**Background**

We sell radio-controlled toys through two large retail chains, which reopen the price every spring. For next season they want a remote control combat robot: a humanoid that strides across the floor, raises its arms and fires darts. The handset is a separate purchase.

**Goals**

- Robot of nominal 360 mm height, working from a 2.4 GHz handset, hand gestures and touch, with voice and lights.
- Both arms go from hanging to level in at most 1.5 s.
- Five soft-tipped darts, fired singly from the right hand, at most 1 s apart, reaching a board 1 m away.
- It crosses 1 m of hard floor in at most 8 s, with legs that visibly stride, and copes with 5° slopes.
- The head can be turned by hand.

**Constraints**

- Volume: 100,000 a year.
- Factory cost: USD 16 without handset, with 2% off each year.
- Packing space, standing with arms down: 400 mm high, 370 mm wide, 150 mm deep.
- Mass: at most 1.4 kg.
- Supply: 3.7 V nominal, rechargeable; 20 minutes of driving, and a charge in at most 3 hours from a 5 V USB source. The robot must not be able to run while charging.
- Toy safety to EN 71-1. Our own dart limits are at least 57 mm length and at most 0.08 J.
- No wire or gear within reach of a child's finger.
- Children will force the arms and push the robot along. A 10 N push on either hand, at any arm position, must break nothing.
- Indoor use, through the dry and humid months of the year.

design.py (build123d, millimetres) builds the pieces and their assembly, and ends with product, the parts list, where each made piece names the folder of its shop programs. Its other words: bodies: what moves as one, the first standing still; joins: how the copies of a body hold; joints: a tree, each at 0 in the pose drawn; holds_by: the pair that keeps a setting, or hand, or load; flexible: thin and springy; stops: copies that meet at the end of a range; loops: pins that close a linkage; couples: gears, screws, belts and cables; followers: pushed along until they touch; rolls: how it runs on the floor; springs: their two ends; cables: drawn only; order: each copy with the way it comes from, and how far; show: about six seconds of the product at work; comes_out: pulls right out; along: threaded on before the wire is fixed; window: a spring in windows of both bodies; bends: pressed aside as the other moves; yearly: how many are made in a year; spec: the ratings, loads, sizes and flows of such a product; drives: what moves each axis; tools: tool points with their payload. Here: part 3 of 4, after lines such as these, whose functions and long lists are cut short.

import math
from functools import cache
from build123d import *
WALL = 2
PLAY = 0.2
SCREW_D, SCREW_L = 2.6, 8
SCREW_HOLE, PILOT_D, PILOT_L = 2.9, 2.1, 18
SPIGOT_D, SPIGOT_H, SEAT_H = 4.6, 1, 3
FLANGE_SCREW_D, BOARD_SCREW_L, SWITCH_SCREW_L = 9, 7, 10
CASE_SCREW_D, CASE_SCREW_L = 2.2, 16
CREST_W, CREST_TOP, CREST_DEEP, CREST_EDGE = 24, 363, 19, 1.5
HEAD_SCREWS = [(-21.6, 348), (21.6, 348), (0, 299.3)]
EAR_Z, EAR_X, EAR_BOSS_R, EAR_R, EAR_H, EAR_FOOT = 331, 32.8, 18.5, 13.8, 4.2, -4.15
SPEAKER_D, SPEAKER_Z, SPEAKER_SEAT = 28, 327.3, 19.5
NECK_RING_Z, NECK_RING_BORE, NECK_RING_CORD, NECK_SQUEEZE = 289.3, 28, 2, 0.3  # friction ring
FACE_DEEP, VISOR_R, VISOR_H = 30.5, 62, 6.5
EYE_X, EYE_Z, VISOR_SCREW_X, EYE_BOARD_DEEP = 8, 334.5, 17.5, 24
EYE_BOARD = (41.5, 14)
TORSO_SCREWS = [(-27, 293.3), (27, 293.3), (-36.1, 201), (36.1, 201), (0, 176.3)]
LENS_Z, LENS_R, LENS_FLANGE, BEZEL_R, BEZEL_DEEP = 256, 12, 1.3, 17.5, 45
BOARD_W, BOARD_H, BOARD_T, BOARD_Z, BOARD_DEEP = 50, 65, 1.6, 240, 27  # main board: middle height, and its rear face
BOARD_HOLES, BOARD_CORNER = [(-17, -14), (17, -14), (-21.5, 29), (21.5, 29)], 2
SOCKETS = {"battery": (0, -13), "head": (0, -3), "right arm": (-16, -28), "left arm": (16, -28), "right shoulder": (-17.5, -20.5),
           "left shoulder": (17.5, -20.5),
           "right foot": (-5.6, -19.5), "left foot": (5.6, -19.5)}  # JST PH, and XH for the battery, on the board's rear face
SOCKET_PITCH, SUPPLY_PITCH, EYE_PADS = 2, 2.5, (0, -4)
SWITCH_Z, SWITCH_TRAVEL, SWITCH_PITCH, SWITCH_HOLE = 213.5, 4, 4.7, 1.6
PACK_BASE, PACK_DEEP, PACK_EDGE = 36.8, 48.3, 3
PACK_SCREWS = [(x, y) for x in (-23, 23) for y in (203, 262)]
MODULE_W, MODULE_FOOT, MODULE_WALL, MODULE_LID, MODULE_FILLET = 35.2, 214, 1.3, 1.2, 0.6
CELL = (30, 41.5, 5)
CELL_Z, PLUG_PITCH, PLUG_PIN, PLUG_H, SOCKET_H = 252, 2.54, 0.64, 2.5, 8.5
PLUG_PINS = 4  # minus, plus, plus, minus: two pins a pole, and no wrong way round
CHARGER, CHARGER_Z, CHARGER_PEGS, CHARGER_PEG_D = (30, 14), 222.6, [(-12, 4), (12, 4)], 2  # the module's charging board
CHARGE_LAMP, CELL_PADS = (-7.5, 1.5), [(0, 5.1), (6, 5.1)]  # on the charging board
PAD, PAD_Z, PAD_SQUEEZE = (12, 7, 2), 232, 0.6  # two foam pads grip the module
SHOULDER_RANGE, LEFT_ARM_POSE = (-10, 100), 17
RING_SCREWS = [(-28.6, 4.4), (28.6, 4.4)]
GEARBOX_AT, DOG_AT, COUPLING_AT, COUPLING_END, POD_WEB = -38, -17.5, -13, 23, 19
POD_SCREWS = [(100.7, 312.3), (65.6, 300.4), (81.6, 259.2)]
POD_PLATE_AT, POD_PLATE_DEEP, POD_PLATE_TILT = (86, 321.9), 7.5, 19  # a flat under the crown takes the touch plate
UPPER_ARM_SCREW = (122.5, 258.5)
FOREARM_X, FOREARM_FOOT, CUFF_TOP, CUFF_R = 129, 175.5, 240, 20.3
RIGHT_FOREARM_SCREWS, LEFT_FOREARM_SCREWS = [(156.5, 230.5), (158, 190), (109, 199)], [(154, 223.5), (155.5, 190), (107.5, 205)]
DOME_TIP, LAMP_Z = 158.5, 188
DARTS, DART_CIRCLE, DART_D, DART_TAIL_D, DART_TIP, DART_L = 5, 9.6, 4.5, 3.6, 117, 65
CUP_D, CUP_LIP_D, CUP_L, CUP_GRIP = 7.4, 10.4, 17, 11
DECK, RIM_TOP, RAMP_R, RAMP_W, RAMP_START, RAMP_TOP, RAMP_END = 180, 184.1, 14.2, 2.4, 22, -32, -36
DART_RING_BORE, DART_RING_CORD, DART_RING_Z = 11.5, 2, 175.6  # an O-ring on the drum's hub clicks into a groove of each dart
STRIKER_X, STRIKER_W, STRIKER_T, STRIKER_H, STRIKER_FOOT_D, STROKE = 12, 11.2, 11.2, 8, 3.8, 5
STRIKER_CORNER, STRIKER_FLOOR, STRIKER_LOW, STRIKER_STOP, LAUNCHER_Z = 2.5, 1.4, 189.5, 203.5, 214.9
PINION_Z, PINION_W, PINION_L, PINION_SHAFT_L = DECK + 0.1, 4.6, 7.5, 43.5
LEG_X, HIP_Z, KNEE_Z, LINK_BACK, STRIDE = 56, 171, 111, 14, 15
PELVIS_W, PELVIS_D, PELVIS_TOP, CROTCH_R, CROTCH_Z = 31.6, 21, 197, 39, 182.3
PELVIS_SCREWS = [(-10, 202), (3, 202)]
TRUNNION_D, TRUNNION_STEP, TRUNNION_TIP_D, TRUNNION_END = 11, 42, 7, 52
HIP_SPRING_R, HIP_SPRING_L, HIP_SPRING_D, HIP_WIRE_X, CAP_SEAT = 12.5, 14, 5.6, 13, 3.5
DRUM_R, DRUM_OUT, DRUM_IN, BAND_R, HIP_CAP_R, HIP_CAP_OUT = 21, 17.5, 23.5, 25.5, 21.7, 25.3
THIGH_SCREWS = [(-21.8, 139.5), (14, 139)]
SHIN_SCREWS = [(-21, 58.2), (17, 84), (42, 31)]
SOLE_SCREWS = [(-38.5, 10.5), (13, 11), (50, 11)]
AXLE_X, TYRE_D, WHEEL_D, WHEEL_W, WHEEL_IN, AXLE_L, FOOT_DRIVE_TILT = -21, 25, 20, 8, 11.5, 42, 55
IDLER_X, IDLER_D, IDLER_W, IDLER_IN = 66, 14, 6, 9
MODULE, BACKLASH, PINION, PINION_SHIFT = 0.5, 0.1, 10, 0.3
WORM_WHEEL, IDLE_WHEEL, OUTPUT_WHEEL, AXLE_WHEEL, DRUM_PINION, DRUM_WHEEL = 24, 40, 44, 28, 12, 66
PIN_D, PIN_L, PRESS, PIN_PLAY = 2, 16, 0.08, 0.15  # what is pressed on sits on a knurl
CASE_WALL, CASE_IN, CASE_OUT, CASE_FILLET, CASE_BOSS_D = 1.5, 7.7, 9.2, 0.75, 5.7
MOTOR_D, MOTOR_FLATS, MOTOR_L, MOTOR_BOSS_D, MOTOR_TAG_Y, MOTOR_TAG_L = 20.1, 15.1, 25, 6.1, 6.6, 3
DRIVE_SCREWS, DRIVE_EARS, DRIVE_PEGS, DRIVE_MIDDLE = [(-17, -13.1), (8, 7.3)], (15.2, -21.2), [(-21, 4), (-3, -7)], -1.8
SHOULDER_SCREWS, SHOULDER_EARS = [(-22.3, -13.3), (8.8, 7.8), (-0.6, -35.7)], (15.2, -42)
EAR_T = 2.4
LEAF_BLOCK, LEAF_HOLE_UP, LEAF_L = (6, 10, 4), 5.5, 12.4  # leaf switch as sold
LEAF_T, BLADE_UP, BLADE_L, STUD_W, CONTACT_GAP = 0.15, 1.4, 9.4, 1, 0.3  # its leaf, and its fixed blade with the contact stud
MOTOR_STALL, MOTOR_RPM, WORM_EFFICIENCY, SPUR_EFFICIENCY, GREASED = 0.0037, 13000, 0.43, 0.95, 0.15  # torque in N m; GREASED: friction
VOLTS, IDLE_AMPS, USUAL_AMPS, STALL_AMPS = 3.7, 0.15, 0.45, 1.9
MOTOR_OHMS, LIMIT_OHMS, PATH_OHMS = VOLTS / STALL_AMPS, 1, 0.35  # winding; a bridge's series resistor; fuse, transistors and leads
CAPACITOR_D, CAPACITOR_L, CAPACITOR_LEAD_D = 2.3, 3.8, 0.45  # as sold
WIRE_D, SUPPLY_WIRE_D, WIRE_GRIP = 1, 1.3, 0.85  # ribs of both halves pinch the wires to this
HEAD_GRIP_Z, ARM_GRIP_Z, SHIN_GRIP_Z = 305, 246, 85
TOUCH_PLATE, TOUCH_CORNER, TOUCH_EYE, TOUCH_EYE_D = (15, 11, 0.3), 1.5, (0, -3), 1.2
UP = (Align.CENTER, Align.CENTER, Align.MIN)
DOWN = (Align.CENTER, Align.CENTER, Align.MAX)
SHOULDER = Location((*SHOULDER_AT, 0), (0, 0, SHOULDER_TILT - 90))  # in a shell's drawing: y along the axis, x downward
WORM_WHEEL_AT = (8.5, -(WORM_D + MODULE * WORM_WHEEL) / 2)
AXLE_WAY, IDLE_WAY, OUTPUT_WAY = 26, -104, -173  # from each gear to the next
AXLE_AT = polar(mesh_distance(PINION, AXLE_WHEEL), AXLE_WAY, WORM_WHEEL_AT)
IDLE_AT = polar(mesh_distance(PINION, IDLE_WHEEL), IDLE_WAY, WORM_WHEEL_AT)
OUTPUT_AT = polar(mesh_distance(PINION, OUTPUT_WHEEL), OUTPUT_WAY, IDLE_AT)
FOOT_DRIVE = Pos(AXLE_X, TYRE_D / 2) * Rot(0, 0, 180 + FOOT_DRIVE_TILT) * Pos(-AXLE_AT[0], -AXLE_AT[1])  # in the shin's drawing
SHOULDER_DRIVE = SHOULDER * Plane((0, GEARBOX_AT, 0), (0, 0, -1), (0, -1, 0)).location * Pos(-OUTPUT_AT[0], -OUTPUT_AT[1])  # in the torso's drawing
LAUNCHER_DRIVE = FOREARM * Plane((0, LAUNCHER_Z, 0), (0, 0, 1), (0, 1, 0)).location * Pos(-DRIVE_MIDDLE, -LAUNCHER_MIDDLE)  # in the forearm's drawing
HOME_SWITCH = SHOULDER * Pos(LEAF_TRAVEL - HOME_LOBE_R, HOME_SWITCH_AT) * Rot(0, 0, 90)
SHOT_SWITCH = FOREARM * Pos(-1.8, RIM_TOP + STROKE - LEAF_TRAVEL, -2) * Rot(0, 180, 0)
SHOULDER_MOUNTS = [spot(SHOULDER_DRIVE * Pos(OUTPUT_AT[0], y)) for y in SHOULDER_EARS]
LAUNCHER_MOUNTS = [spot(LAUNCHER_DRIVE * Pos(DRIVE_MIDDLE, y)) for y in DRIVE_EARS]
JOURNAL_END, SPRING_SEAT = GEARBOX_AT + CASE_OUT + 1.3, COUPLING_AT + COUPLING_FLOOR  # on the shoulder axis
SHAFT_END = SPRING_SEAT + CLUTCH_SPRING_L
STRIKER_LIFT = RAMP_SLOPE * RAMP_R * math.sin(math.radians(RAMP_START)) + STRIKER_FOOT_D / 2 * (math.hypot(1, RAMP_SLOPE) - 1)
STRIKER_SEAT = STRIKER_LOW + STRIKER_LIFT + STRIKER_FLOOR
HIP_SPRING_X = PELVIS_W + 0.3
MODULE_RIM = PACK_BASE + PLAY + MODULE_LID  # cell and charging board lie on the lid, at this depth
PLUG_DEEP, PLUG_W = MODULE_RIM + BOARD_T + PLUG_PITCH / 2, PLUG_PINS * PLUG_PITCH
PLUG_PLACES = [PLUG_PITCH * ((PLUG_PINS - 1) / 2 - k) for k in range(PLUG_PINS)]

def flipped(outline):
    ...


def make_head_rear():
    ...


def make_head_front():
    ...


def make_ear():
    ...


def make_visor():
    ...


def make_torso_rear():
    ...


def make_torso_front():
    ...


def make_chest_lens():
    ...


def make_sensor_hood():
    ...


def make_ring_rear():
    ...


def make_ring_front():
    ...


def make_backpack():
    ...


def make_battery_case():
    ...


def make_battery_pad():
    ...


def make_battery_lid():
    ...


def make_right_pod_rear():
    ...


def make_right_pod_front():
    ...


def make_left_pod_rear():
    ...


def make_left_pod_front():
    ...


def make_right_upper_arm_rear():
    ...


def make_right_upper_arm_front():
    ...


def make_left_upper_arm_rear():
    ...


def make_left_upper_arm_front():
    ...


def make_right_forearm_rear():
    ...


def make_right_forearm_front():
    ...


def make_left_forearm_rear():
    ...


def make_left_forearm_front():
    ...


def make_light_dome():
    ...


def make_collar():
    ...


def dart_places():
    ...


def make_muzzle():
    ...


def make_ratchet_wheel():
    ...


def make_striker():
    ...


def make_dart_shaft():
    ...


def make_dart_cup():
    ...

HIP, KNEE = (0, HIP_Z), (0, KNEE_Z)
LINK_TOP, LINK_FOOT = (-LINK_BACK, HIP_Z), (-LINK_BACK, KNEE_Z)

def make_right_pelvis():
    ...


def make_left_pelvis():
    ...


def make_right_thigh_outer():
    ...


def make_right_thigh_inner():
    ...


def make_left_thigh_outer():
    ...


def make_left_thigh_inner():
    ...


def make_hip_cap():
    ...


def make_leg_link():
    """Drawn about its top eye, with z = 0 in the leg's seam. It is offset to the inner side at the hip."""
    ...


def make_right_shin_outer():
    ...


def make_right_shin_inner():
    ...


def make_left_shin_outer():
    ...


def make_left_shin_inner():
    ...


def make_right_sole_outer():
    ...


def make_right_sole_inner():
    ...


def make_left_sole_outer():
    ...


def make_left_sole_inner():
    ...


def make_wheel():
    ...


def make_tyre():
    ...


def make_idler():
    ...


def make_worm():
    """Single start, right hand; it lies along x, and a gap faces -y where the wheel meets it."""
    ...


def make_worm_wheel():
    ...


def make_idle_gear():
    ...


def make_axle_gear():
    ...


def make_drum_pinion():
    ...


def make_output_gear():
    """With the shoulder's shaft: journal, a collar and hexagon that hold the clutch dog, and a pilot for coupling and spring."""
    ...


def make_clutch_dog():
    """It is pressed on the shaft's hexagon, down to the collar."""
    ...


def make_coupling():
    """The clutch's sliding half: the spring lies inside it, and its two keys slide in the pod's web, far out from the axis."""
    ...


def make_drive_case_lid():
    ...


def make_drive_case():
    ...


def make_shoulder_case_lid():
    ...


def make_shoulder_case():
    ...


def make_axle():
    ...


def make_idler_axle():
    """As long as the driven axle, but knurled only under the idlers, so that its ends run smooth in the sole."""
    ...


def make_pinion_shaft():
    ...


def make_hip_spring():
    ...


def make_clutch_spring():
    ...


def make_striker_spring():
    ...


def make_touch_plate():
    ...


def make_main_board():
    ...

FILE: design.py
def make_eye_board():
    with BuildPart() as board:
        with BuildSketch():
            RectangleRounded(*EYE_BOARD, BOARD_CORNER)
            with GridLocations(2 * VISOR_SCREW_X, 0, 2, 1):
                Circle(SCREW_HOLE / 2, mode=Mode.SUBTRACT)
        extrude(amount=BOARD_T)
    return board.part


def make_charger_board():
    with BuildPart() as board:
        with BuildSketch():
            RectangleRounded(*CHARGER, BOARD_CORNER / 2)
            with Locations(*CHARGER_PEGS):
                Circle((CHARGER_PEG_D + PLAY / 2) / 2, mode=Mode.SUBTRACT)
        extrude(amount=BOARD_T)
    return board.part


# Bought parts


def tapping_screw(d, length, flange=0):
    """Pan head with a cross recess; flange: the diameter of a washer head."""
    r, head, high = d / 2, 0.94 * d, 0.83 * d
    under = [(flange / 2, 0), (flange / 2, 0.7), (head, 0.7)] if flange else [(head, 0)]
    with BuildPart() as screw:
        with BuildSketch(Plane.XZ):
            Polygon((0, -length), (0.2 * r, -length), (r, 0.8 * d - length), (r, 0), *under, (head, 0.58 * high), (0.67 * head, high), (0, high), align=None)
        revolve(axis=Axis.Z)
        with Locations((0, 0, high)), PolarLocations(0, 2, angular_range=180):
            Box(d, 0.22 * d, high, mode=Mode.SUBTRACT)
    return screw.part


def make_screw():
    return tapping_screw(SCREW_D, SCREW_L)


def make_board_screw():
    return tapping_screw(SCREW_D, BOARD_SCREW_L)


def make_switch_screw():
    return tapping_screw(SCREW_D, SWITCH_SCREW_L)


def make_flange_screw():
    return tapping_screw(SCREW_D, SCREW_L, FLANGE_SCREW_D)


def make_case_screw():
    return tapping_screw(CASE_SCREW_D, CASE_SCREW_L)


def make_gear_pin():
    with BuildPart() as pin:
        Cylinder(PIN_D / 2, PIN_L, align=UP)
        chamfer(pin.edges().filter_by(GeomType.CIRCLE), 0.2)
    return pin.part


def make_motor():
    with BuildPart() as motor:
        for less, start, end in ((0, 0, MOTOR_L - 5), (1, MOTOR_L - 5, MOTOR_L)):  # can and end cap
            with BuildSketch(Plane.XY.offset(-start)):
                Circle((MOTOR_D - less) / 2)
                Rectangle(MOTOR_D, MOTOR_FLATS - less, mode=Mode.INTERSECT)
            extrude(amount=start - end)
        Cylinder(MOTOR_BOSS_D / 2, 1.6, align=UP)
        Cylinder(PIN_D / 2 + 0.02, 5.2, mode=Mode.SUBTRACT)
        with Locations((0, 0, -MOTOR_L)):
            Cylinder(MOTOR_BOSS_D / 2, 1.5, align=DOWN)
            with GridLocations(2 * MOTOR_TAG_Y, 0, 2, 1):
                Box(0.4, 2, MOTOR_TAG_L, align=DOWN)
    return motor.part


def make_motor_shaft():
    with BuildPart() as shaft:
        with Locations((0, 0, -2.5)):
            Cylinder(PIN_D / 2, 11.5, align=UP)
        chamfer(shaft.edges().group_by(Axis.Z)[-1], 0.2)
    return shaft.part


def make_motor_capacitor():
    """An axial ceramic capacitor; its leads are cropped to the motor's tags."""
    with BuildPart() as capacitor:
        Cylinder(CAPACITOR_D / 2, CAPACITOR_L)
        fillet(capacitor.edges().filter_by(GeomType.CIRCLE), 0.7)
        Cylinder(CAPACITOR_LEAD_D / 2, 2 * MOTOR_TAG_Y - 0.4)
    return capacitor.part


def make_speaker():
    r = SPEAKER_D / 2
    with BuildPart() as speaker:
        with BuildSketch(Plane.XZ):  # dome, cone, rim, basket and magnet
            Polygon((0, -0.6), (4.9, -1.8), (r - 2, -0.4), (r - 2, 0), (r, 0), (r, -1.1), (r - 2.3, -1.1), (r - 2.6, -3.1), (6.75, -3.1), (6.75, -5),
                    (0, -5), align=None)
        revolve(axis=Axis.Z)
        with Locations((0, -9, -3.1)):  # solder tags
            Box(5.2, 3.6, 0.8, align=DOWN)
    return speaker.part


def make_lamp():
    with BuildPart() as lamp:
        Cylinder(2.5, 8.6, align=UP)
        fillet(lamp.edges().sort_by(Axis.Z)[-1], 2.4)
        Cylinder(2.9, 1, align=UP)
        with GridLocations(PLUG_PITCH, 0, 2, 1):
            Box(0.5, 0.5, 4, align=DOWN)
    return lamp.part


def o_ring(bore, cord):
    with BuildPart() as ring:
        Torus((bore + cord) / 2, cord / 2)
    return ring.part


def make_neck_ring():
    return o_ring(NECK_RING_BORE, NECK_RING_CORD)


def make_dart_ring():
    return o_ring(DART_RING_BORE, DART_RING_CORD)


def make_cell():
    wide, long, thick = CELL
    with BuildPart() as cell:
        with Locations((0, 2.25)):
            Box(wide, long - 4.5, thick, align=UP)
        fillet(cell.edges().filter_by(Axis.Y), 1.5)
        with Locations((0, 2.25 - long / 2, thick / 2)):  # protection board under tape
            Box(wide - 1.5, 4.5, 3.6)
    return cell.part


def make_battery_plug():
    """The body of a pin header, 2.54 mm pitch."""
    with BuildPart() as plug:
        Box(PLUG_W, PLUG_PITCH, PLUG_H, align=DOWN)
        with GridLocations(PLUG_PITCH, 0, PLUG_PINS, 1):
            Box(PLUG_PIN, PLUG_PIN, 6, mode=Mode.SUBTRACT)
    return plug.part


def make_plug_pin():
    with BuildPart() as pin:
        with Locations((0, 0, -5.5)):
            Box(PLUG_PIN, PLUG_PIN, 11.5, align=UP)
        chamfer(pin.edges().group_by(Axis.Z)[-1], 0.2)
    return pin.part


def make_battery_socket():
    with BuildPart() as socket:
        Box(PLUG_W, PLUG_PITCH, SOCKET_H, align=UP)
        with GridLocations(PLUG_PITCH, 0, PLUG_PINS, 1):
            Box(1, 1.5, 7, align=UP, mode=Mode.SUBTRACT)
            Box(0.4, 0.6, SOCKET_H, align=UP, mode=Mode.SUBTRACT)
    return socket.part


def make_socket_contact():
    """A fork whose tines press on the pin, and its solder tail, cranked down to the board."""
    board = PLUG_PITCH / 2
    with BuildPart() as contact:
        with BuildSketch(Plane.YZ):
            Polygon((0, 6.4), (0.36, 6.4), (0.2, 2.2), (0.45, 1.5), (0.55, 1.5), (0.68, 7), (0.3, 7), (0.3, SOCKET_H + 0.8), (0, SOCKET_H + 0.8), align=None)
            mirror(about=Plane.YZ)
            Polygon((0, SOCKET_H + 0.3), (board, SOCKET_H + 0.3), (board, SOCKET_H + 3), (board - 0.5, SOCKET_H + 3), (board - 0.5, SOCKET_H + 0.8),
                    (0, SOCKET_H + 0.8), align=None)
        extrude(amount=0.2, both=True)
    return contact.part


def make_power_switch():
    with BuildPart() as switch:
        Box(12.7, 6.9, 8, align=UP)
        with Locations((0, 0, 8)):
            Box(4.2 + SWITCH_TRAVEL, 3.2, 2, mode=Mode.SUBTRACT)
        with GridLocations(SWITCH_PITCH, 0, 3, 1):
            Box(1.2, 0.4, 3.2, align=DOWN)
    return switch.part


def make_switch_lever():
    with BuildPart() as lever:
        with Locations((-SWITCH_TRAVEL / 2, 0, 7.05)):
            Box(4, 3, 4.95, align=UP)
    return lever.part


def make_leaf_switch():
    """The block with its fixed contact and two solder tags."""
    long, high, thick = LEAF_BLOCK
    with BuildPart() as switch:
        with Locations((0, high / 2 - 1.5)):
            Box(long, high, thick)
        with Locations((0, LEAF_HOLE_UP)):
            Cylinder(SCREW_HOLE / 2, thick, mode=Mode.SUBTRACT)
        with Locations((0, BLADE_UP)):
            Box(BLADE_L, 0.2, 3, align=(Align.MIN, Align.MIN, Align.CENTER))
        with Locations((BLADE_L, BLADE_UP)):
            Box(STUD_W, BLADE_UP - LEAF_T - CONTACT_GAP, STUD_W, align=(Align.MAX, Align.MAX, Align.CENTER))
        with Locations((-long / 2, 0.1), (-long / 2, 1.5)):
            Box(1.5, 0.2, 2, align=(Align.MAX, Align.CENTER, Align.CENTER))
    return switch.part


def make_switch_leaf():
    with BuildPart() as leaf:
        with Locations((LEAF_BLOCK[0] / 2, 0)):
            Box(LEAF_L - LEAF_BLOCK[0] / 2, LEAF_T, 3, align=(Align.MIN, Align.MIN, Align.CENTER))
    return leaf.part


# Places. Of two copies the first is the right one

BODY = Plane.XZ.location
HALF_TURN = Rot(0, 180, 0)
LEGS = [Plane.YZ.offset(x).location for x in (LEG_X, -LEG_X)]
INBOARD = [HALF_TURN, Location()]  # turns z to the inner side of each leg
OUTBOARD = INBOARD[::-1]
SIDES = [BODY, BODY * HALF_TURN]
RAISED = [0, -LEFT_ARM_POSE]  # about each shoulder's outward axis
RINGS = [BODY * SHOULDER, BODY * HALF_TURN * SHOULDER * HALF_TURN]
SHAFTS = [side * SHOULDER * Rot(0, angle, 0) * Plane((0, 0, 0), (-1, 0, 0), (0, 1, 0)).location for side, angle in zip(SIDES, RAISED)]
ARMS = [BODY, SIDES[1] * SHOULDER * Rot(0, RAISED[1], 0) * SHOULDER.inverse() * HALF_TURN]
LAUNCHER = Pos(FOREARM_X, 0, 0)
LEFT_HAND = ARMS[1] * Pos(-FOREARM_X, 0) * BODY.inverse()
FACING_FRONT = Plane((0, 0, 0), (-1, 0, 0), (0, 1, 0)).location
MAIN_BOARD = FACING_FRONT * Pos(0, BOARD_Z, BOARD_DEEP)
POWER_SWITCH = MAIN_BOARD * Pos(0, SWITCH_Z - BOARD_Z, BOARD_T)
EYES = FACING_FRONT * Pos(0, EYE_Z, EYE_BOARD_DEEP - BOARD_T)
PLUG = Pos(0, -PLUG_DEEP, MODULE_FOOT - 0.05)
POLES = [PLUG * Pos(x, 0) for x in PLUG_PLACES]

CHARGER_BOARD = BODY * Pos(0, CHARGER_Z, MODULE_RIM)
PADS = [Plane((way * (MODULE_W / 2 - PAD_SQUEEZE), -MODULE_RIM - PAD[1] / 2, PAD_Z), (0, 0, 1), (way, 0, 0)).location for way in (1, -1)]
LEAF_SWITCHES = [side * HOME_SWITCH for side in SIDES] + [BODY * SHOT_SWITCH]
TOUCH_PLATES = [Pos(0, 0, CREST_TOP - WALL) * Rot(177, 0, 0) * Pos(0, -8),
                *(arm * Pos(way * POD_PLATE_AT[0], POD_PLATE_AT[1], -POD_PLATE_DEEP) * Rot(90 - POD_PLATE_TILT, 0, 0) for arm, way in zip(ARMS, (1, -1)))]
WHEEL_AXLES = [leg * Pos(AXLE_X, TYRE_D / 2) for leg in LEGS]
IDLER_AXLES = [leg * Pos(IDLER_X, IDLER_D / 2) for leg in LEGS]
DART_PLACES = [LAUNCHER * Pos(*at, DART_TIP) for at in dart_places()]

# The five gearboxes: right foot, left foot, launcher, right shoulder, left shoulder
GEARBOXES = [leg * FOOT_DRIVE for leg in LEGS] + [BODY * LAUNCHER_DRIVE] + [side * SHOULDER_DRIVE for side in SIDES]
MOTOR = Plane((0, 0, 0), (0, 1, 0), (1, 0, 0)).location


def meshed(way, angle, own, other):
    """The angle of a gear that lies in the direction way from one that stands at angle."""
    return way + 180 + 180 / other + (way - angle) * own / other


def gear_at(box, at, angle=0):
    return box * Pos(*at) * Rot(0, 0, angle)


OUTPUT_ANGLES = [90 - angle for angle in RAISED]
IDLE_ANGLES = [meshed(OUTPUT_WAY + 180, angle, OUTPUT_WHEEL, PINION) for angle in OUTPUT_ANGLES]
WORM_WHEEL_ANGLES = [meshed(IDLE_WAY + 180, IDLE_ANGLES[k], IDLE_WHEEL, PINION) for k in (0, 0, 0, 0, 1)]
PINION_AT = (GEARBOXES[2] * Pos(*AXLE_AT)).position
PINION_WAY = math.degrees(math.atan2(PINION_AT.Y, PINION_AT.X - FOREARM_X))
PINION_PLACE = Pos(PINION_AT.X, PINION_AT.Y, PINION_Z) * Rot(0, 0, meshed(PINION_WAY, 0, DRUM_WHEEL, DRUM_PINION))


def screws(frame, places, seat=SEAT_H, turn=Location()):
    """Screws whose heads bear at the level seat, or at -seat if they are turned over."""
    return [frame * Pos(*at) * turn * Pos(0, 0, seat) for at in places]


def arm_screws(right, left=None):
    return screws(ARMS[0], right) + screws(ARMS[1], flipped(left or right))


def leg_screws(places, seat=SEAT_H, turns=INBOARD):
    return [place for leg, turn in zip(LEGS, turns) for place in screws(leg, places, seat, turn)]


def both_ends(axles, start):
    return [axle * turn * Pos(0, 0, start) for axle in axles for turn in OUTBOARD]


def copies(piece, places):
    return [place * piece for place in places]


if __name__ == "__main__":
    screw, board_screw, switch_screw = make_screw(), make_board_screw(), make_switch_screw()
    flange_screw, case_screw, gear_pin = make_flange_screw(), make_case_screw(), make_gear_pin()
    assembly = Compound(children=[
        BODY * make_torso_front(),  # Torso front-1
        BODY * make_torso_rear(),  # Torso rear-1
        *[place * screw for place in screws(BODY, TORSO_SCREWS)],  # Torso screw
        FACING_FRONT * Pos(0, LENS_Z, BEZEL_DEEP - WALL) * make_chest_lens(),  # Chest lens-1
        MAIN_BOARD * make_main_board(),  # Main board-1
        MAIN_BOARD * Pos(0, LENS_Z - BOARD_Z, BOARD_T) * make_sensor_hood(),  # Sensor hood-1
        *[place * board_screw for place in screws(MAIN_BOARD, BOARD_HOLES, 0, HALF_TURN)],  # Board screw
        POWER_SWITCH * make_power_switch(),  # Power switch-1
        POWER_SWITCH * make_switch_lever(),  # Switch lever-1
        BODY * make_backpack(),  # Backpack-1
        *[place * screw for place in screws(BODY, PACK_SCREWS, WALL - PACK_BASE, HALF_TURN)],  # Backpack screw
        *copies(make_battery_pad(), PADS),  # Battery pad
        PLUG * make_battery_plug(),  # Battery plug-1
        *copies(make_plug_pin(), POLES),  # Plug pin
        PLUG * make_battery_socket(),  # Battery socket-1
        *copies(make_socket_contact(), POLES),  # Socket contact
        BODY * make_battery_case(),  # Battery case-1
        BODY * Pos(0, 0, PACK_BASE + PLAY) * make_battery_lid(),  # Battery lid-1
        BODY * Pos(0, CELL_Z, MODULE_RIM) * make_cell(),  # Cell-1
        CHARGER_BOARD * make_charger_board(),  # Charger board-1
        BODY * make_head_front(),  # Head front-1
        BODY * make_head_rear(),  # Head rear-1
        *[place * screw for place in screws(BODY, HEAD_SCREWS)],  # Head screw
        *copies(make_ear(), [Pos(way * EAR_X, 0, EAR_Z) * Rot(0, way * 90, 0) for way in (1, -1)]),  # Ear
        FACING_FRONT * Pos(0, 0, FACE_DEEP) * make_visor(),  # Visor-1
        EYES * make_eye_board(),  # Eye board-1
        *[place * screw for place in screws(EYES, [(-VISOR_SCREW_X, 0), (VISOR_SCREW_X, 0)], 0, HALF_TURN)],  # Visor screw
        BODY * Pos(0, SPEAKER_Z, SPEAKER_SEAT) * make_speaker(),  # Speaker-1
        Pos(0, 0, NECK_RING_Z) * make_neck_ring(),  # Neck ring-1
        *copies(make_touch_plate(), TOUCH_PLATES),  # Touch plate
        *copies(make_ring_front(), RINGS),  # Ring front
        *copies(make_ring_rear(), RINGS),  # Ring rear
        *[place * screw for ring in RINGS for place in screws(ring, RING_SCREWS)],  # Ring screw
        ARMS[0] * make_right_pod_front(),  # Right pod front-1
        ARMS[0] * make_right_pod_rear(),  # Right pod rear-1
        ARMS[1] * make_left_pod_front(),  # Left pod front-1
        ARMS[1] * make_left_pod_rear(),  # Left pod rear-1
        *[place * screw for place in arm_screws(POD_SCREWS)],  # Pod screw
        ARMS[0] * make_right_upper_arm_front(),  # Right upper arm front-1
        ARMS[0] * make_right_upper_arm_rear(),  # Right upper arm rear-1
        ARMS[1] * make_left_upper_arm_front(),  # Left upper arm front-1
        ARMS[1] * make_left_upper_arm_rear(),  # Left upper arm rear-1
        *[place * screw for place in arm_screws([UPPER_ARM_SCREW])],  # Upper arm screw
        ARMS[0] * make_right_forearm_front(),  # Right forearm front-1
        ARMS[0] * make_right_forearm_rear(),  # Right forearm rear-1
        ARMS[1] * make_left_forearm_front(),  # Left forearm front-1
        ARMS[1] * make_left_forearm_rear(),  # Left forearm rear-1
        *[place * screw for place in arm_screws(RIGHT_FOREARM_SCREWS, LEFT_FOREARM_SCREWS)],  # Forearm screw
        LEFT_HAND * make_light_dome(),  # Light dome-1
        LEFT_HAND * Pos(0, 0, LAMP_Z + 1.04) * HALF_TURN * make_lamp(),  # Hand lamp-1
        LAUNCHER * make_collar(),  # Collar-1
        LAUNCHER * make_muzzle(),  # Muzzle-1
        LAUNCHER * make_ratchet_wheel(),  # Ratchet wheel-1
        LAUNCHER * Pos(0, 0, DART_RING_Z) * make_dart_ring(),  # Dart ring-1
        LAUNCHER * Pos(0, 0, DECK) * screw,  # Drum screw-1
        LAUNCHER * Pos(STRIKER_X, 0, STRIKER_LOW + STRIKER_LIFT) * make_striker(),  # Striker-1
        LAUNCHER * Pos(STRIKER_X, 0, STRIKER_SEAT) * make_striker_spring(),  # Striker spring-1
        PINION_PLACE * make_drum_pinion(),  # Drum pinion-1
        PINION_PLACE * Pos(0, 0, PINION_SHAFT_L / 2) * make_pinion_shaft(),  # Pinion shaft-1
        *copies(make_dart_shaft(), [place * Pos(0, 0, CUP_L - CUP_GRIP) * Rot(0, -90, 0) for place in DART_PLACES]),  # Dart shaft
        *copies(make_dart_cup(), DART_PLACES),  # Dart cup
        *copies(make_leaf_switch(), LEAF_SWITCHES),  # Leaf switch
        *copies(make_switch_leaf(), LEAF_SWITCHES),  # Switch leaf
        *[switch * Pos(0, LEAF_HOLE_UP) * turn * Pos(0, 0, LEAF_BLOCK[2] / 2) * switch_screw for switch, turn in zip(LEAF_SWITCHES, (Location(), HALF_TURN, HALF_TURN))],  # Switch screw
        Plane.YZ.location * make_right_pelvis(),  # Right pelvis-1
        Plane.YZ.location * make_left_pelvis(),  # Left pelvis-1
        *[place * screw for place in screws(Plane.YZ.location, PELVIS_SCREWS)],  # Pelvis screw
        *[place * flange_screw for place in leg_screws([HIP], TRUNNION_END - LEG_X, OUTBOARD)],  # Hip screw
        *copies(make_hip_spring(), [Pos(way * HIP_SPRING_X, -HIP_SPRING_L / 2, HIP_Z + HIP_SPRING_R) * Rot(-90, 0, 0) for way in (1, -1)]),  # Hip spring
        LEGS[0] * make_right_thigh_inner(),  # Right thigh inner-1
        LEGS[0] * make_right_thigh_outer(),  # Right thigh outer-1
        LEGS[1] * make_left_thigh_inner(),  # Left thigh inner-1
        LEGS[1] * make_left_thigh_outer(),  # Left thigh outer-1
        *[place * screw for place in leg_screws(THIGH_SCREWS)],  # Thigh screw
        *copies(make_hip_cap(), leg_screws([HIP], DRUM_OUT, OUTBOARD)),  # Hip cap
        *[place * screw for place in leg_screws([HIP], CAP_SEAT - DRUM_OUT)],  # Cap screw
        *copies(make_leg_link(), leg_screws([LINK_TOP], 0, OUTBOARD)),  # Leg link
        LEGS[0] * make_right_shin_inner(),  # Right shin inner-1
        LEGS[0] * make_right_shin_outer(),  # Right shin outer-1
        LEGS[1] * make_left_shin_inner(),  # Left shin inner-1
        LEGS[1] * make_left_shin_outer(),  # Left shin outer-1
        *[place * screw for place in leg_screws(SHIN_SCREWS)],  # Shin screw
        LEGS[0] * make_right_sole_inner(),  # Right sole inner-1
        LEGS[0] * make_right_sole_outer(),  # Right sole outer-1
        LEGS[1] * make_left_sole_inner(),  # Left sole inner-1
        LEGS[1] * make_left_sole_outer(),  # Left sole outer-1
        *[place * screw for place in leg_screws(SOLE_SCREWS)],  # Sole screw
        *copies(make_axle(), WHEEL_AXLES),  # Axle
        *copies(make_idler_axle(), IDLER_AXLES),  # Idler axle
        *copies(make_wheel(), both_ends(WHEEL_AXLES, WHEEL_IN)),  # Wheel
        *copies(make_tyre(), both_ends(WHEEL_AXLES, WHEEL_IN + 1)),  # Tyre
        *copies(make_idler(), both_ends(IDLER_AXLES, IDLER_IN)),  # Idler
        *copies(make_motor(), [box * MOTOR for box in GEARBOXES]),  # Motor
        *copies(make_motor_shaft(), [box * MOTOR for box in GEARBOXES]),  # Motor shaft
        *copies(make_motor_capacitor(), [box * Pos(CAPACITOR_LEAD_D / 2 - MOTOR_L - MOTOR_TAG_L, 0) * Rot(90, 0, 0) for box in GEARBOXES]),  # Motor capacitor
        *copies(make_worm(), [box * Rot(WORM_WHEEL * angle, 0, 0) for box, angle in zip(GEARBOXES, WORM_WHEEL_ANGLES)]),  # Worm
        *copies(make_worm_wheel(), [gear_at(box, WORM_WHEEL_AT, angle) for box, angle in zip(GEARBOXES, WORM_WHEEL_ANGLES)]),  # Worm wheel
        *copies(gear_pin, [box * Pos(*WORM_WHEEL_AT, -PIN_L / 2) for box in GEARBOXES] + [box * Pos(*IDLE_AT, -PIN_L / 2) for box in GEARBOXES[3:]]),  # Gear pin
        *copies(make_axle_gear(), [gear_at(box, AXLE_AT, meshed(AXLE_WAY, WORM_WHEEL_ANGLES[0], PINION, AXLE_WHEEL)) for box in GEARBOXES[:3]]),  # Axle gear
        *copies(make_drive_case(), GEARBOXES[:3]),  # Drive case
        *copies(make_drive_case_lid(), GEARBOXES[:3]),  # Drive case lid
        *[place * case_screw for box in GEARBOXES[:3] for place in screws(box, DRIVE_SCREWS, CASE_OUT)],  # Drive case screw
        *copies(make_idle_gear(), [gear_at(box, IDLE_AT, angle) for box, angle in zip(GEARBOXES[3:], IDLE_ANGLES)]),  # Idle gear
        *copies(make_output_gear(), [gear_at(box, OUTPUT_AT, angle) for box, angle in zip(GEARBOXES[3:], OUTPUT_ANGLES)]),  # Output gear
        *copies(make_shoulder_case(), GEARBOXES[3:]),  # Shoulder case
        *copies(make_shoulder_case_lid(), GEARBOXES[3:]),  # Shoulder case lid
        *[place * case_screw for box in GEARBOXES[3:] for place in screws(box, SHOULDER_SCREWS, CASE_OUT)],  # Shoulder case screw
        *copies(make_clutch_spring(), [shaft * Pos(0, 0, SPRING_SEAT) for shaft in SHAFTS]),  # Clutch spring
        *copies(make_clutch_dog(), [shaft * Pos(0, 0, DOG_AT) for shaft in SHAFTS]),  # Clutch dog
        *copies(make_coupling(), [shaft * Pos(0, 0, COUPLING_AT) for shaft in SHAFTS]),  # Coupling
        *[shaft * Pos(0, 0, SHAFT_END) * flange_screw for shaft in SHAFTS],  # Clutch screw
        *[place * screw for places in (LAUNCHER_MOUNTS, SHOULDER_MOUNTS, flipped(SHOULDER_MOUNTS)) for place in screws(BODY, places, EAR_T / 2)],  # Mount screw
    ])


# Wiring. A route is a list of (body, point), from the board outward.
# A wire that crosses a joint is cut 15 mm longer than its route, and the slack lies in the torso

WIRE_COLOURS = ["red pvc", "black pvc", "yellow pvc", "green pvc", "blue pvc"]


def on(body_name, place, *points):
    return [(body_name, (place * Pos(*at)).position) for at in points]


def wire(route, number, d=WIRE_D):
    """Each stop takes its direction from its neighbours."""
    points = [at for _, at in route]
    legs = [(b - a).normalized() for a, b in zip(points, points[1:])]
    ways = [(a + b).normalized() for a, b in zip(legs[:1] + legs, legs + legs[-1:])]
    return {"d": d, "finish": WIRE_COLOURS[number],
            "through": [[name, [round(v, 2) for v in at], [round(v, 3) for v in along]] for (name, at), along in zip(route, ways)]}


def harness(socket, routes, pitch=SOCKET_PITCH, d=WIRE_D, colours=range(5), screen=False):
    """The wires of one plug, pin 1 first. A touch plate's lead is screened; screen: that has the last pin to itself"""
    x, y = SOCKETS[socket]
    pins = [x + pitch * (k - (len(routes) + screen - 1) / 2) for k in range(len(routes))]
    return [wire(on("torso", MAIN_BOARD, (pin, y, 0), (pin, y, -8)) + route, colour, d) for pin, route, colour in zip(pins, routes, colours)]


def drawn(k, *points):
    """Points of a right-hand drawing, for the right side or mirrored for the left."""
    return [((1 - 2 * k) * x, y, z) for x, y, z in points]


def about_shoulder(k, *points):
    return drawn(k, *(tuple((SHOULDER * Pos(*at)).position) for at in points))


def to_motor(k, tag):
    return on(CARRIERS[k], GEARBOXES[k], *((-MOTOR_L - MOTOR_TAG_L - out, tag * MOTOR_TAG_Y, 0) for out in (4, -0.3)))


def round_gearbox(k, lane):
    """Under a shoulder's gearbox and up its outer side."""
    deep = 5 + 1.1 * lane
    return on("torso", BODY, *drawn(k, (19 + lane, 213, deep - 10), (30.5, 220.5, deep), (38.2, 226.7, deep), (44, 235, deep)))


def into_arm(k, lane):
    """Through the journal, beside the coupling."""
    r = 12.4 + 1.1 * lane
    inboard = about_shoulder(k, (r + 7, -19, 3), (0.75 * r, -7, -0.66 * r))
    return round_gearbox(k, lane) + on("torso", BODY, *inboard) + on(f"{HANDS[k].lower()} arm", ARMS[k], *about_shoulder(k, (r, 12, 0)))


def to_wrist(k, lane):
    across, x = 1.2 * lane - 2, FOREARM_X - 8 + 1.3 * lane
    grip = [(x - 2, ARM_GRIP_Z + 5, 0), (x, ARM_GRIP_Z, 0), (x + 1, ARM_GRIP_Z - 5, 0)]
    return into_arm(k, lane) + on(f"{HANDS[k].lower()} arm", ARMS[k],
                                  *drawn(k, (89, 271, across), (110, 262, across), *grip, (FOREARM_X - 3, 233, 1 + across)))


def to_pod_plate(k):
    name, rise = f"{HANDS[k].lower()} arm", about_shoulder(k, (9, 15.5, -9), (0, 15.8, -13.5), (-12, 16.6, -9), (-26, 17, -4))
    return into_arm(k, 0)[:-1] + on(name, ARMS[k], *about_shoulder(k, (12, 6, -3)), *rise,
                                    *drawn(k, (71, 314, -5), (79, 315, -8))) + on(name, TOUCH_PLATES[k + 1], (*TOUCH_EYE, TOUCH_PLATE[2]))


def to_home_switch(k, lane):
    tag = (-LEAF_BLOCK[0] / 2 - 1, 0.1 + 1.4 * lane)
    side = 1 - 2 * k
    approach = round_gearbox(k, 5 + lane) + on("torso", BODY, *about_shoulder(k, (10, -25, 14 + lane)))
    return approach + on("torso", LEAF_SWITCHES[k], (*tag, side * (9 + lane)), (*tag, side * 0.9))


def to_shoulder_motor(k, tag):
    """The right motor's tags face the back, the left one's the board."""
    across = [(-13 + tag, 12, 223), (-11 + tag, 13, 231.3 - tag)] if k else [(15 + tag, 2, 219), (13 + tag, -16, 226 - 3 * tag)]
    beside = (-28.8, tag * (MOTOR_TAG_Y - 3), 11) if k else (-29.5, tag * MOTOR_TAG_Y, 10)
    return on("torso", Location(), *across) + on("torso", GEARBOXES[k + 3], beside, (-27.6, tag * MOTOR_TAG_Y, 0.9))


def to_foot(k, tag):
    hand, x = HANDS[k].lower(), 1 - 2 * k
    hip = [(x * 3, HIP_WIRE_X + tag, 206), (x * 4, HIP_WIRE_X + tag, 193), (x * 15, HIP_WIRE_X + tag, 176), (x * (PELVIS_W - 3), HIP_WIRE_X + 0.6 * tag, HIP_Z)]
    thigh = [(HIP_WIRE_X - 1 + tag, HIP_Z - 3, -x * 12), (7 + tag, 150, 0), (tag, 125, 0), (tag, KNEE_Z - 6, 0)]
    shin = [(2 + tag, SHIN_GRIP_Z, 0), (13 - 4 * tag, 63, 0)]
    return on("torso", Location(), *hip) + on(f"{hand} thigh", LEGS[k], *thigh) + on(f"{hand} shin", LEGS[k], *shin) + to_motor(k, -tag)


def to_head(lane, *ends):
    x = 1.2 * (2 - lane)
    past_screw = math.copysign(5.7, x) + x
    neck = on("head", Location(), *((-past_screw, 0, z) for z in (294, HEAD_GRIP_Z, HEAD_GRIP_Z + 5)))
    return on("torso", Location(), (-x, 14, 245), (-x, 12, 268), (-x * 1.5, 4, 281)) + neck + [stop for end in ends for stop in end]


def to_shot_switch(lane):
    tag = (-LEAF_BLOCK[0] / 2 - 1, 0.1 + 1.4 * lane)
    down = [(112, 226, 8 + lane), (102.5, 215, 9 + lane), (102, 199, 9 + lane), (112, 191.5, 9 + lane), (125, 189, 10 + lane)]
    return to_wrist(0, 2 + lane) + on("right arm", BODY, *down) + on("right arm", LEAF_SWITCHES[2], (*tag, -6), (*tag, -0.9))


def to_battery(x):
    """A loop between the gearboxes makes the lead 90 mm longer than the straight way."""
    loop = [(10, 226), (6, 216), (0, 211), (-5, 217), (-5, 245), (-11, 254), (-18, 246), (-19, 215), (-25, 206)]
    return on("torso", Pos(x, 0), *((0, y, z) for y, z in loop)) + on("torso", PLUG, (x, 7.5, -11.3), (x, 2, -9.8), (x, 0, -5.4))


def cables():
    speaker, eyes = BODY * Pos(0, SPEAKER_Z, SPEAKER_SEAT), EYES * Pos(*EYE_PADS)
    launcher = [to_wrist(0, lane) + on("right arm", GEARBOXES[2], (-13, tag * 4, 14), (-25, tag * 5, 12.2), (-28.6, tag * 6, 6.2),
                                       (-27.6, tag * MOTOR_TAG_Y, 0.9)) for lane, tag in enumerate((1, -1))]
    lamp = [to_wrist(1, lane) + on("left arm", LEFT_HAND, (pin * PLUG_PITCH / 2, 0, LAMP_Z + 18), (pin * PLUG_PITCH / 2, 0, LAMP_Z + 5))
            for lane, pin in enumerate((1, -1))]
    head = [to_head(lane, on("head", speaker, (x, -9, -10), (x, -9, -3.9))) for lane, x in enumerate((-1.4, 1.4))]
    head += [to_head(lane, on("head", eyes, (x, -2, -10), (x, 0, 0))) for lane, x in enumerate((-SOCKET_PITCH / 2, SOCKET_PITCH / 2), 2)]
    head += [to_head(4, on("head", TOUCH_PLATES[0], (*TOUCH_EYE, 15), (*TOUCH_EYE, TOUCH_PLATE[2])))]
    cell_foot = CELL_Z - CELL[1] / 2 - CHARGER_Z
    return [
        *(wire(on("battery", CHARGER_BOARD, (x, cell_foot + 0.1, CELL[2] / 2), (x, y, BOARD_T + 0.1)), k, SUPPLY_WIRE_D) for k, (x, y) in enumerate(CELL_PADS)),
        *harness("battery", [to_battery(x) for x in PLUG_PLACES], SUPPLY_PITCH, SUPPLY_WIRE_D, (1, 0, 0, 1)),
        *harness("head", head, screen=True),
        *harness("right arm", [*launcher, to_shot_switch(0), to_shot_switch(1), to_pod_plate(0)]),
        *harness("left arm", [*lamp, to_pod_plate(1)], screen=True),
        *(lead for k in (0, 1) for lead in harness(WORKS[k + 3], [to_shoulder_motor(k, 1), to_shoulder_motor(k, -1), to_home_switch(k, 0), to_home_switch(k, 1)])),
        *(lead for k in (0, 1) for lead in harness(WORKS[k], [to_foot(k, 1), to_foot(k, -1)])),
    ]


# The product


def point(place, *at):
    return [round(v, 3) for v in (place * Pos(*at)).position]


def way(place, *along):
    return [round(v, 5) for v in (place * Pos(*along)).position - place.position]


def numbered(name, first, last=None):
    return [f"{name}-{k}" for k in range(first, (last or first) + 1)]


def share(name, each, k):
    """The copies that belong to the k-th of several like groups."""
    return numbered(name, each * k + 1, each * (k + 1))


def made(material, finish, *names):
    return {name: {"folder": name.lower().replace(" ", "_"), "material": material, "finish": finish} for name in names}


def put(names, start=(0, 0, 1), travel=60):
    return {"put": [names] if isinstance(names, str) else names, "from": list(start), "travel": travel}


def group(name, first, *steps):
    return {"group": name, "steps": [{"put": [first] if isinstance(first, str) else first}, *steps]}


def hinge(name, on, moves, place, axis=(0, 0, 1), **words):
    return {"name": name, "type": "hinge", "on": on, "moves": moves, "at": point(place, 0, 0, 0), "axis": way(place, *axis), **words}


HANDS = ["Right", "Left"]
WORKS = ["right foot", "left foot", "launcher", "right shoulder", "left shoulder"]
CARRIERS = ["right shin", "left shin", "right arm", "torso", "torso"]
FRONT, REAR, ABOVE, BELOW = (0, 1, 0), (0, -1, 0), (0, 0, 1), (0, 0, -1)


def halves(k, part):
    return [f"{HANDS[k]} {part} {half}-1" for half in (("inner", "outer") if part in ("thigh", "shin", "sole") else ("front", "rear"))]


def case_shell(k):
    """Case, lid and screws of a gearbox."""
    if k < 3:
        return [f"Drive case-{k + 1}", f"Drive case lid-{k + 1}", *share("Drive case screw", 2, k)]
    return [f"Shoulder case-{k - 2}", f"Shoulder case lid-{k - 2}", *share("Shoulder case screw", 3, k - 3)]


def case_of(k):
    """The parts of a foot's or the launcher's gearbox that stand still."""
    return case_shell(k) + [f"{name}-{k + 1}" for name in ("Motor", "Motor capacitor", "Gear pin")]


def arm_of(k):
    shells = halves(k, "pod") + halves(k, "upper arm") + halves(k, "forearm") + share("Pod screw", 3, k) + share("Forearm screw", 3, k)
    shaft = [f"{name}-{k + 1}" for name in ("Upper arm screw", "Output gear", "Clutch spring", "Clutch dog", "Clutch screw")]
    hand = ["Light dome-1", "Hand lamp-1"] if k else ["Collar-1", "Striker spring-1", "Leaf switch-3", "Switch leaf-3", "Switch screw-3",
                                                      *numbered("Mount screw", 1, 2), *case_of(2)]
    return shells + shaft + hand + [f"Touch plate-{k + 2}"]


def leg_bodies(k):
    hand = HANDS[k].lower()
    return {f"{hand} thigh": halves(k, "thigh") + share("Thigh screw", 2, k) + [f"Hip cap-{k + 1}", f"Cap screw-{k + 1}"],
            f"{hand} link": [f"Leg link-{k + 1}"],
            f"{hand} shin": halves(k, "shin") + halves(k, "sole") + share("Shin screw", 3, k) + share("Sole screw", len(SOLE_SCREWS), k) + case_of(k),
            f"{hand} wheels": [f"Axle-{k + 1}", f"Axle gear-{k + 1}"] + share("Wheel", 2, k) + share("Tyre", 2, k),
            f"{hand} idlers": [f"Idler axle-{k + 1}"] + share("Idler", 2, k)}


def leg_joints(k):
    hand, leg = HANDS[k].lower(), LEGS[k]
    return [hinge(f"{hand} hip", "torso", f"{hand} thigh", leg * Pos(*HIP), range=[-STRIDE, STRIDE]),
            hinge(f"{hand} knee", f"{hand} thigh", f"{hand} shin", leg * Pos(*KNEE), range=[-STRIDE, STRIDE]),
            hinge(f"{hand} link", "torso", f"{hand} link", leg * Pos(*LINK_TOP), range=[-STRIDE, STRIDE]),
            hinge(f"{hand} wheels", f"{hand} shin", f"{hand} wheels", WHEEL_AXLES[k], (0, 0, -1)),
            hinge(f"{hand} idlers", f"{hand} shin", f"{hand} idlers", IDLER_AXLES[k], (0, 0, -1))]


def gear_joints(k):
    work, box = WORKS[k], GEARBOXES[k]
    shafts = [("rotor", box, (1, 0, 0)), ("worm wheel", box * Pos(*WORM_WHEEL_AT), ABOVE)] + [("idle gear", box * Pos(*IDLE_AT), ABOVE)] * (k > 2)
    return [hinge(f"{work} {name}", CARRIERS[k], f"{work} {name}", place, axis) for name, place, axis in shafts]


def couple(follows, drive, ratio, follower, driver):
    return {"follows": follows, "drive": drive, "ratio": ratio, "between": [follower, driver]}


def gear_couples(k):
    """Each train is listed from its joint back to its motor."""
    work, worm_wheel = WORKS[k], f"Worm wheel-{k + 1}"
    if k < 2:
        stages = [couple(f"{work} worm wheel", f"{HANDS[k].lower()} wheels", AXLE_WHEEL / PINION, worm_wheel, f"Axle gear-{k + 1}")]
    elif k == 2:
        stages = [couple("drum pinion", "drum", -DRUM_WHEEL / DRUM_PINION, "Drum pinion-1", "Ratchet wheel-1"),
                  couple(f"{work} worm wheel", "drum pinion", -AXLE_WHEEL / PINION, worm_wheel, "Axle gear-3")]
    else:
        stages = [couple(f"{work} idle gear", work, (1, -1)[k - 3] * OUTPUT_WHEEL / PINION, f"Idle gear-{k - 2}", f"Output gear-{k - 2}"),
                  couple(f"{work} worm wheel", f"{work} idle gear", -IDLE_WHEEL / PINION, worm_wheel, f"Idle gear-{k - 2}")]
    return stages + [couple(f"{work} rotor", f"{work} worm wheel", WORM_WHEEL, f"Worm-{k + 1}", worm_wheel)]


def drive(joint, k, spur_stages, resistor, slip=math.inf):
    """What a motor gives through its worm and spur stages. It is rated at a third of its stall torque, its peak is what it gives
    at the current that the board lets through, and its speed is that at its usual current."""
    ratio, ohms = WORM_WHEEL * math.prod(spur_stages), MOTOR_OHMS + PATH_OHMS + resistor
    stall = MOTOR_STALL * ratio * WORM_EFFICIENCY * SPUR_EFFICIENCY ** len(spur_stages)
    peak = min(stall * (VOLTS / ohms - IDLE_AMPS) / (STALL_AMPS - IDLE_AMPS), slip)
    rpm = MOTOR_RPM * (VOLTS - USUAL_AMPS * ohms) / (VOLTS - IDLE_AMPS * MOTOR_OHMS)
    return {"joint": joint, "by": [f"Motor-{k + 1}", f"Motor shaft-{k + 1}"], "rated": round(stall / 3, 3), "peak": round(peak, 3),
            "speed": round(6 * rpm / ratio)}


def gearbox_steps(k):
    n, box = k + 1, GEARBOXES[k]
    up, down = way(box, 0, 0, 1), way(box, 0, 0, -1)
    case, lid, *fixings = case_shell(k)
    motor = group(f"motor {n}", [f"Motor-{n}", f"Motor shaft-{n}"], put(f"Worm-{n}", way(box, 1, 0, 0), 15))
    if k > 2:
        gears = [put([f"Gear pin-{n}", f"Gear pin-{n + 2}"], up), put(f"Worm wheel-{n}", up), put(f"Output gear-{k - 2}", up), put(f"Idle gear-{k - 2}", up)]
        after = [put(f"{name}-{k - 2}", down) for name in ("Clutch dog", "Coupling", "Clutch spring", "Clutch screw")]
    else:
        axle = group(f"axle {n}", "Pinion shaft-1" if k == 2 else f"Axle-{n}", put(f"Axle gear-{n}", up))
        gears = [put(f"Gear pin-{n}", up), put(f"Worm wheel-{n}", up), axle, put(f"@axle {n}", up)]
        after = [put("Drum pinion-1", down)] if k == 2 else []
        for wheel, out in zip((2 * k + 1, 2 * k + 2), (up, down)) if k < 2 else ():
            after += [group(f"wheel {wheel}", f"Wheel-{wheel}", put(f"Tyre-{wheel}", out)), put(f"@wheel {wheel}", out)]
    return group(f"{WORKS[k]} drive", case, motor, put(f"@motor {n}", up), *gears, put(lid, up), put(fixings, up),
                 put(f"Motor capacitor-{n}", way(box, -1, 0, 0), 15), *after)


def leg_steps(k):
    n, hand = k + 1, HANDS[k].lower()
    out, inward = (1 - 2 * k, 0, 0), (2 * k - 1, 0, 0)
    thigh, shin, sole = (halves(k, part) for part in ("thigh", "shin", "sole"))
    return group(f"{hand} leg", f"{HANDS[k]} pelvis-1", put(f"Hip spring-{n}", out), put(thigh[0], out), put(f"Hip screw-{n}", out), put(f"Leg link-{n}", out),
                 group(f"{hand} thigh cover", thigh[1], put(f"Hip cap-{n}", out), put(f"Cap screw-{n}", inward)), put(f"@{hand} thigh cover", out),
                 put(share("Thigh screw", 2, k), inward),
                 put(shin[0], inward, 100), gearbox_steps(k), put(f"@{hand} foot drive", out), put(shin[1], out),
                 put(share("Shin screw", 3, k), inward), put(sole[0], inward, 100),
                 group(f"{hand} idlers", f"Idler axle-{k + 1}", put(f"Idler-{2 * k + 1}", (1, 0, 0)), put(f"Idler-{2 * k + 2}", (-1, 0, 0))),
                 put(f"@{hand} idlers", out),
                 put(sole[1], out), put(share("Sole screw", len(SOLE_SCREWS), k), inward))

def arm_steps(k):
    hand, rear, front = HANDS[k].lower(), way(ARMS[k], 0, 0, 1), way(ARMS[k], 0, 0, -1)
    upper, fore, pod = (halves(k, part) for part in ("upper arm", "forearm", "pod"))
    if k:
        works = [put("Light dome-1", rear), put("Hand lamp-1", rear)]
    else:
        works = [group("drum", "Collar-1", put("Ratchet wheel-1"), put("Dart ring-1", BELOW), put("Muzzle-1", BELOW), put("Drum screw-1"),
                       put("Striker-1"), put("Striker spring-1")), put("@drum", rear),
                 {"put": ["Leaf switch-3", "Switch leaf-3"], "path": [[0, -2, 0], [0, 0, 4], [0, -50, 0]]}, put("Switch screw-3", rear), gearbox_steps(2),
                 put("@launcher drive", rear), put(numbered("Mount screw", 1, 2), rear)]
    return group(f"{hand} arm", fore[0], *works, group(f"{hand} upper arm", upper[0], put(upper[1], rear), put(f"Upper arm screw-{k + 1}", rear)),
                 put(f"@{hand} upper arm", rear),
                 put(fore[1], rear), put(share("Forearm screw", 3, k), rear), group(f"{hand} pod", pod[0], put(f"Touch plate-{k + 2}", rear)),
                 put(f"@{hand} pod", front),
                 put(pod[1], rear), put(share("Pod screw", 3, k), rear))


MOTOR_NAME = f"small brushed DC motor 130, 3.7 V, {MOTOR_RPM} rpm, {STALL_AMPS} A stalled, knurled shaft"
SWITCH_NAME = "slide switch SPDT, 12.7 x 6.9, 4 mm travel, lever 4, 3 A"
LEAF_NAME = "leaf switch, normally open, closes after 0.5 mm, 12 V 0.1 A"
PLUG_NAME = f"pin header 1x{PLUG_PINS}, 2.54 mm pitch, straight, 3 A a pin"
SOCKET_NAME = f"pin socket 1x{PLUG_PINS}, 2.54 mm pitch, right-angle surface mount, 3 A a pin"
PLAIN_SCREWS = ["Torso", "Backpack", "Head", "Visor", "Ring", "Pod", "Upper arm", "Forearm", "Drum", "Pelvis", "Thigh", "Cap", "Shin", "Sole", "Mount"]
DART_NUMBERS = range(1, DARTS + 1)

product = {
    "name": "Remote control combat robot",
    "yearly": 100000,
    "pieces": {
        **made("ABS", "white plastic", "Torso front", "Torso rear", "Head front", "Head rear", "Backpack", "Battery case", "Battery lid", "Collar",
               "Hip cap", "Right pelvis", "Left pelvis",
               *(name[:-2] for k in (0, 1) for part in ("pod", "forearm", "thigh", "shin") for name in halves(k, part))),
        **made("ABS", "#d4202c plastic", "Ring front", "Ring rear", "Leg link", "Muzzle", "Dart shaft",
               *(name[:-2] for k in (0, 1) for name in halves(k, "sole"))),
        **made("acetal (POM)", "black plastic", "Drive case", "Drive case lid", "Shoulder case", "Shoulder case lid"),
        **made("ABS", "black plastic", *(name[:-2] for k in (0, 1) for name in halves(k, "upper arm"))),
        **made("PC", "#e0283c plastic", "Ear"),
        **made("PC", "#284a78 plastic", "Visor", "Chest lens"),
        **made("PC", "#e8ebe4 plastic", "Light dome"),
        **made("acetal (POM)", "#f0ead8 plastic", "Worm", "Idle gear", "Axle gear", "Drum pinion", "Clutch dog", "Striker", "Wheel", "Idler"),
        **made("PA6", "#e6dfc4 plastic", "Worm wheel", "Output gear", "Ratchet wheel", "Coupling"),
        **made("TPE", "black rubber", "Tyre", "Sensor hood"),
        **made("TPE", "#f2e4e6 rubber", "Dart cup"),
        **made("foam", "black foam", "Battery pad"),
        **made("cold-heading steel C10C", "nickel", "Axle", "Idler axle", "Pinion shaft"),
        **made("spring steel", "steel", "Hip spring", "Clutch spring", "Striker spring"),
        **made("brass C260", "brass", "Touch plate"),
        **made("FR4", "green", "Main board", "Eye board", "Charger board"),
        **{f"{name} screw": {"bought": f"TAPPING {SCREW_D}x{SCREW_L}", "finish": "blackened steel"} for name in PLAIN_SCREWS},
        **{f"{name} screw": {"bought": f"TAPPING {CASE_SCREW_D}x{CASE_SCREW_L}"} for name in ("Drive case", "Shoulder case")},
        **{f"{name} screw": {"bought": "washer-head tapping screw 2.6 x 8, flange 9", "material": "steel", "finish": "zinc steel", "grams": 0.8,
                             "threads": [{"male": True, "d": SCREW_D, "pitch": -1.17, "from": [0, 0, 0], "to": [0, 0, -SCREW_L]}]}
                             for name in ("Hip", "Clutch")},
        "Board screw": {"bought": f"TAPPING {SCREW_D}x{BOARD_SCREW_L}"},
        "Switch screw": {"bought": f"TAPPING {SCREW_D}x{SWITCH_SCREW_L}"},
        "Gear pin": {"bought": f"ISO2338 {PIN_D}x{PIN_L}"},
        "Neck ring": {"bought": f"ORING {NECK_RING_BORE}x{NECK_RING_CORD}", "material": "rubber NBR"},
        "Dart ring": {"bought": f"ORING {DART_RING_BORE}x{DART_RING_CORD}", "material": "rubber NBR"},
        "Hand lamp": {"bought": "LED 5"},
        "Motor": {"bought": MOTOR_NAME, "material": "steel", "finish": "zinc steel", "grams": 16.6},
        "Motor shaft": {"bought": MOTOR_NAME, "material": "steel", "finish": "steel", "grams": 0.27},
        "Motor capacitor": {"bought": "axial ceramic capacitor 100 nF 50 V", "material": "ceramic", "finish": "#d9a441 plastic", "grams": 0.06},
        "Power switch": {"bought": SWITCH_NAME, "material": "zinc steel", "finish": "zinc steel", "grams": 1.54},
        "Switch lever": {"bought": SWITCH_NAME, "material": "pom", "finish": "black plastic", "grams": 0.3},
        "Leaf switch": {"bought": LEAF_NAME, "material": "PA6", "finish": "black plastic", "grams": 0.4},
        "Switch leaf": {"bought": LEAF_NAME, "material": "phosphor bronze", "finish": "bronze", "grams": 0.04, "flexible": True},
        "Speaker": {"bought": "mylar-cone speaker, 28 mm, 8 ohm, 0.5 W", "material": "zinc steel", "finish": "black", "grams": 5.5},
        "Cell": {"bought": "lithium polymer pouch cell 503040, 3.7 V, 600 mAh, 10 C, with protection board and PTC thermistor",
                 "material": "foil pouch, lithium polymer", "finish": "silver foil", "grams": 14},
        "Battery plug": {"bought": PLUG_NAME, "material": "PBT", "finish": "black plastic", "grams": 0.08},
        "Plug pin": {"bought": PLUG_NAME, "material": "brass C260", "finish": "brass", "grams": 0.04},
        "Battery socket": {"bought": SOCKET_NAME, "material": "PBT", "finish": "black plastic", "grams": 0.24},
        "Socket contact": {"bought": SOCKET_NAME, "material": "phosphor bronze", "finish": "bronze", "grams": 0.03, "flexible": True},
    },
    "bodies": {
        "torso": ["Torso front-1", "Torso rear-1"],
        "head": ["Head front-1", "Head rear-1", *numbered("Head screw", 1, 3), "Ear-1", "Ear-2", "Visor-1", "Eye board-1",
                 *numbered("Visor screw", 1, 2), "Speaker-1", "Neck ring-1", "Touch plate-1"],
        "right arm": arm_of(0),
        "left arm": arm_of(1),
        **{f"{hand.lower()} coupling": [f"Coupling-{k + 1}"] for k, hand in enumerate(HANDS)},
        "drum": ["Ratchet wheel-1", "Dart ring-1", "Muzzle-1", "Drum screw-1"],
        "drum pinion": ["Drum pinion-1", "Pinion shaft-1", "Axle gear-3"],
        "striker": ["Striker-1"],
        **{f"dart {n}": [f"Dart shaft-{n}", f"Dart cup-{n}"] for n in DART_NUMBERS},
        **leg_bodies(0),
        **leg_bodies(1),
        **{f"{work} rotor": [f"Motor shaft-{k + 1}", f"Worm-{k + 1}"] for k, work in enumerate(WORKS)},
        **{f"{work} worm wheel": [f"Worm wheel-{k + 1}"] for k, work in enumerate(WORKS)},
        **{f"{work} idle gear": [f"Idle gear-{k + 1}"] for k, work in enumerate(WORKS[3:])},
        "battery": ["Battery case-1", "Battery lid-1", "Cell-1", "Charger board-1", "Battery socket-1", *numbered("Socket contact", 1, PLUG_PINS)],
        "switch lever": ["Switch lever-1"],
    },
    "joins": [
        ["Chest lens-1", "Torso front-1", "glue"], ["Speaker-1", "Head rear-1", "glue"], ["Hand lamp-1", "Left forearm front-1", "glue"],
        ["Touch plate-1", "Head front-1", "glue"], ["Touch plate-2", "Right pod front-1", "glue"], ["Touch plate-3", "Left pod front-1", "glue"],
        ["Power switch-1", "Main board-1", "solder"], ["Sensor hood-1", "Main board-1", "glue"], ["Battery plug-1", "Backpack-1", "glue"],
        *([contact, "Charger board-1", "solder"] for contact in numbered("Socket contact", 1, PLUG_PINS)),
        ["Battery lid-1", "Battery case-1", "weld"],
        ["Cell-1", "Battery lid-1", "glue"],  # the cell and the pads stick by adhesive tape
        *([f"Battery pad-{n}", "Backpack-1", "glue"] for n in (1, 2)),
        ["Drum pinion-1", "Pinion shaft-1", "press"], ["Axle gear-3", "Pinion shaft-1", "press"],
        *([f"Worm-{n}", f"Motor shaft-{n}", "press"] for n in range(1, 6)),
        *([f"Clutch dog-{n}", f"Output gear-{n}", "press"] for n in (1, 2)),
        *([f"Motor capacitor-{n}", f"Motor-{n}", "solder"] for n in range(1, 6)),
        *([f"Axle gear-{n}", f"Axle-{n}", "press"] for n in (1, 2)),
        *([f"Wheel-{n}", f"Axle-{(n + 1) // 2}", "press"] for n in range(1, 5)),
        *([f"Idler-{n}", f"Idler axle-{(n + 1) // 2}", "press"] for n in range(1, 5)),
        *([f"Tyre-{n}", f"Wheel-{n}", "press"] for n in range(1, 5)),  # the tyre is stretched over the rim
        *([f"Dart cup-{n}", f"Dart shaft-{n}", "glue"] for n in DART_NUMBERS),  # pushed over the beads and bonded
    ],
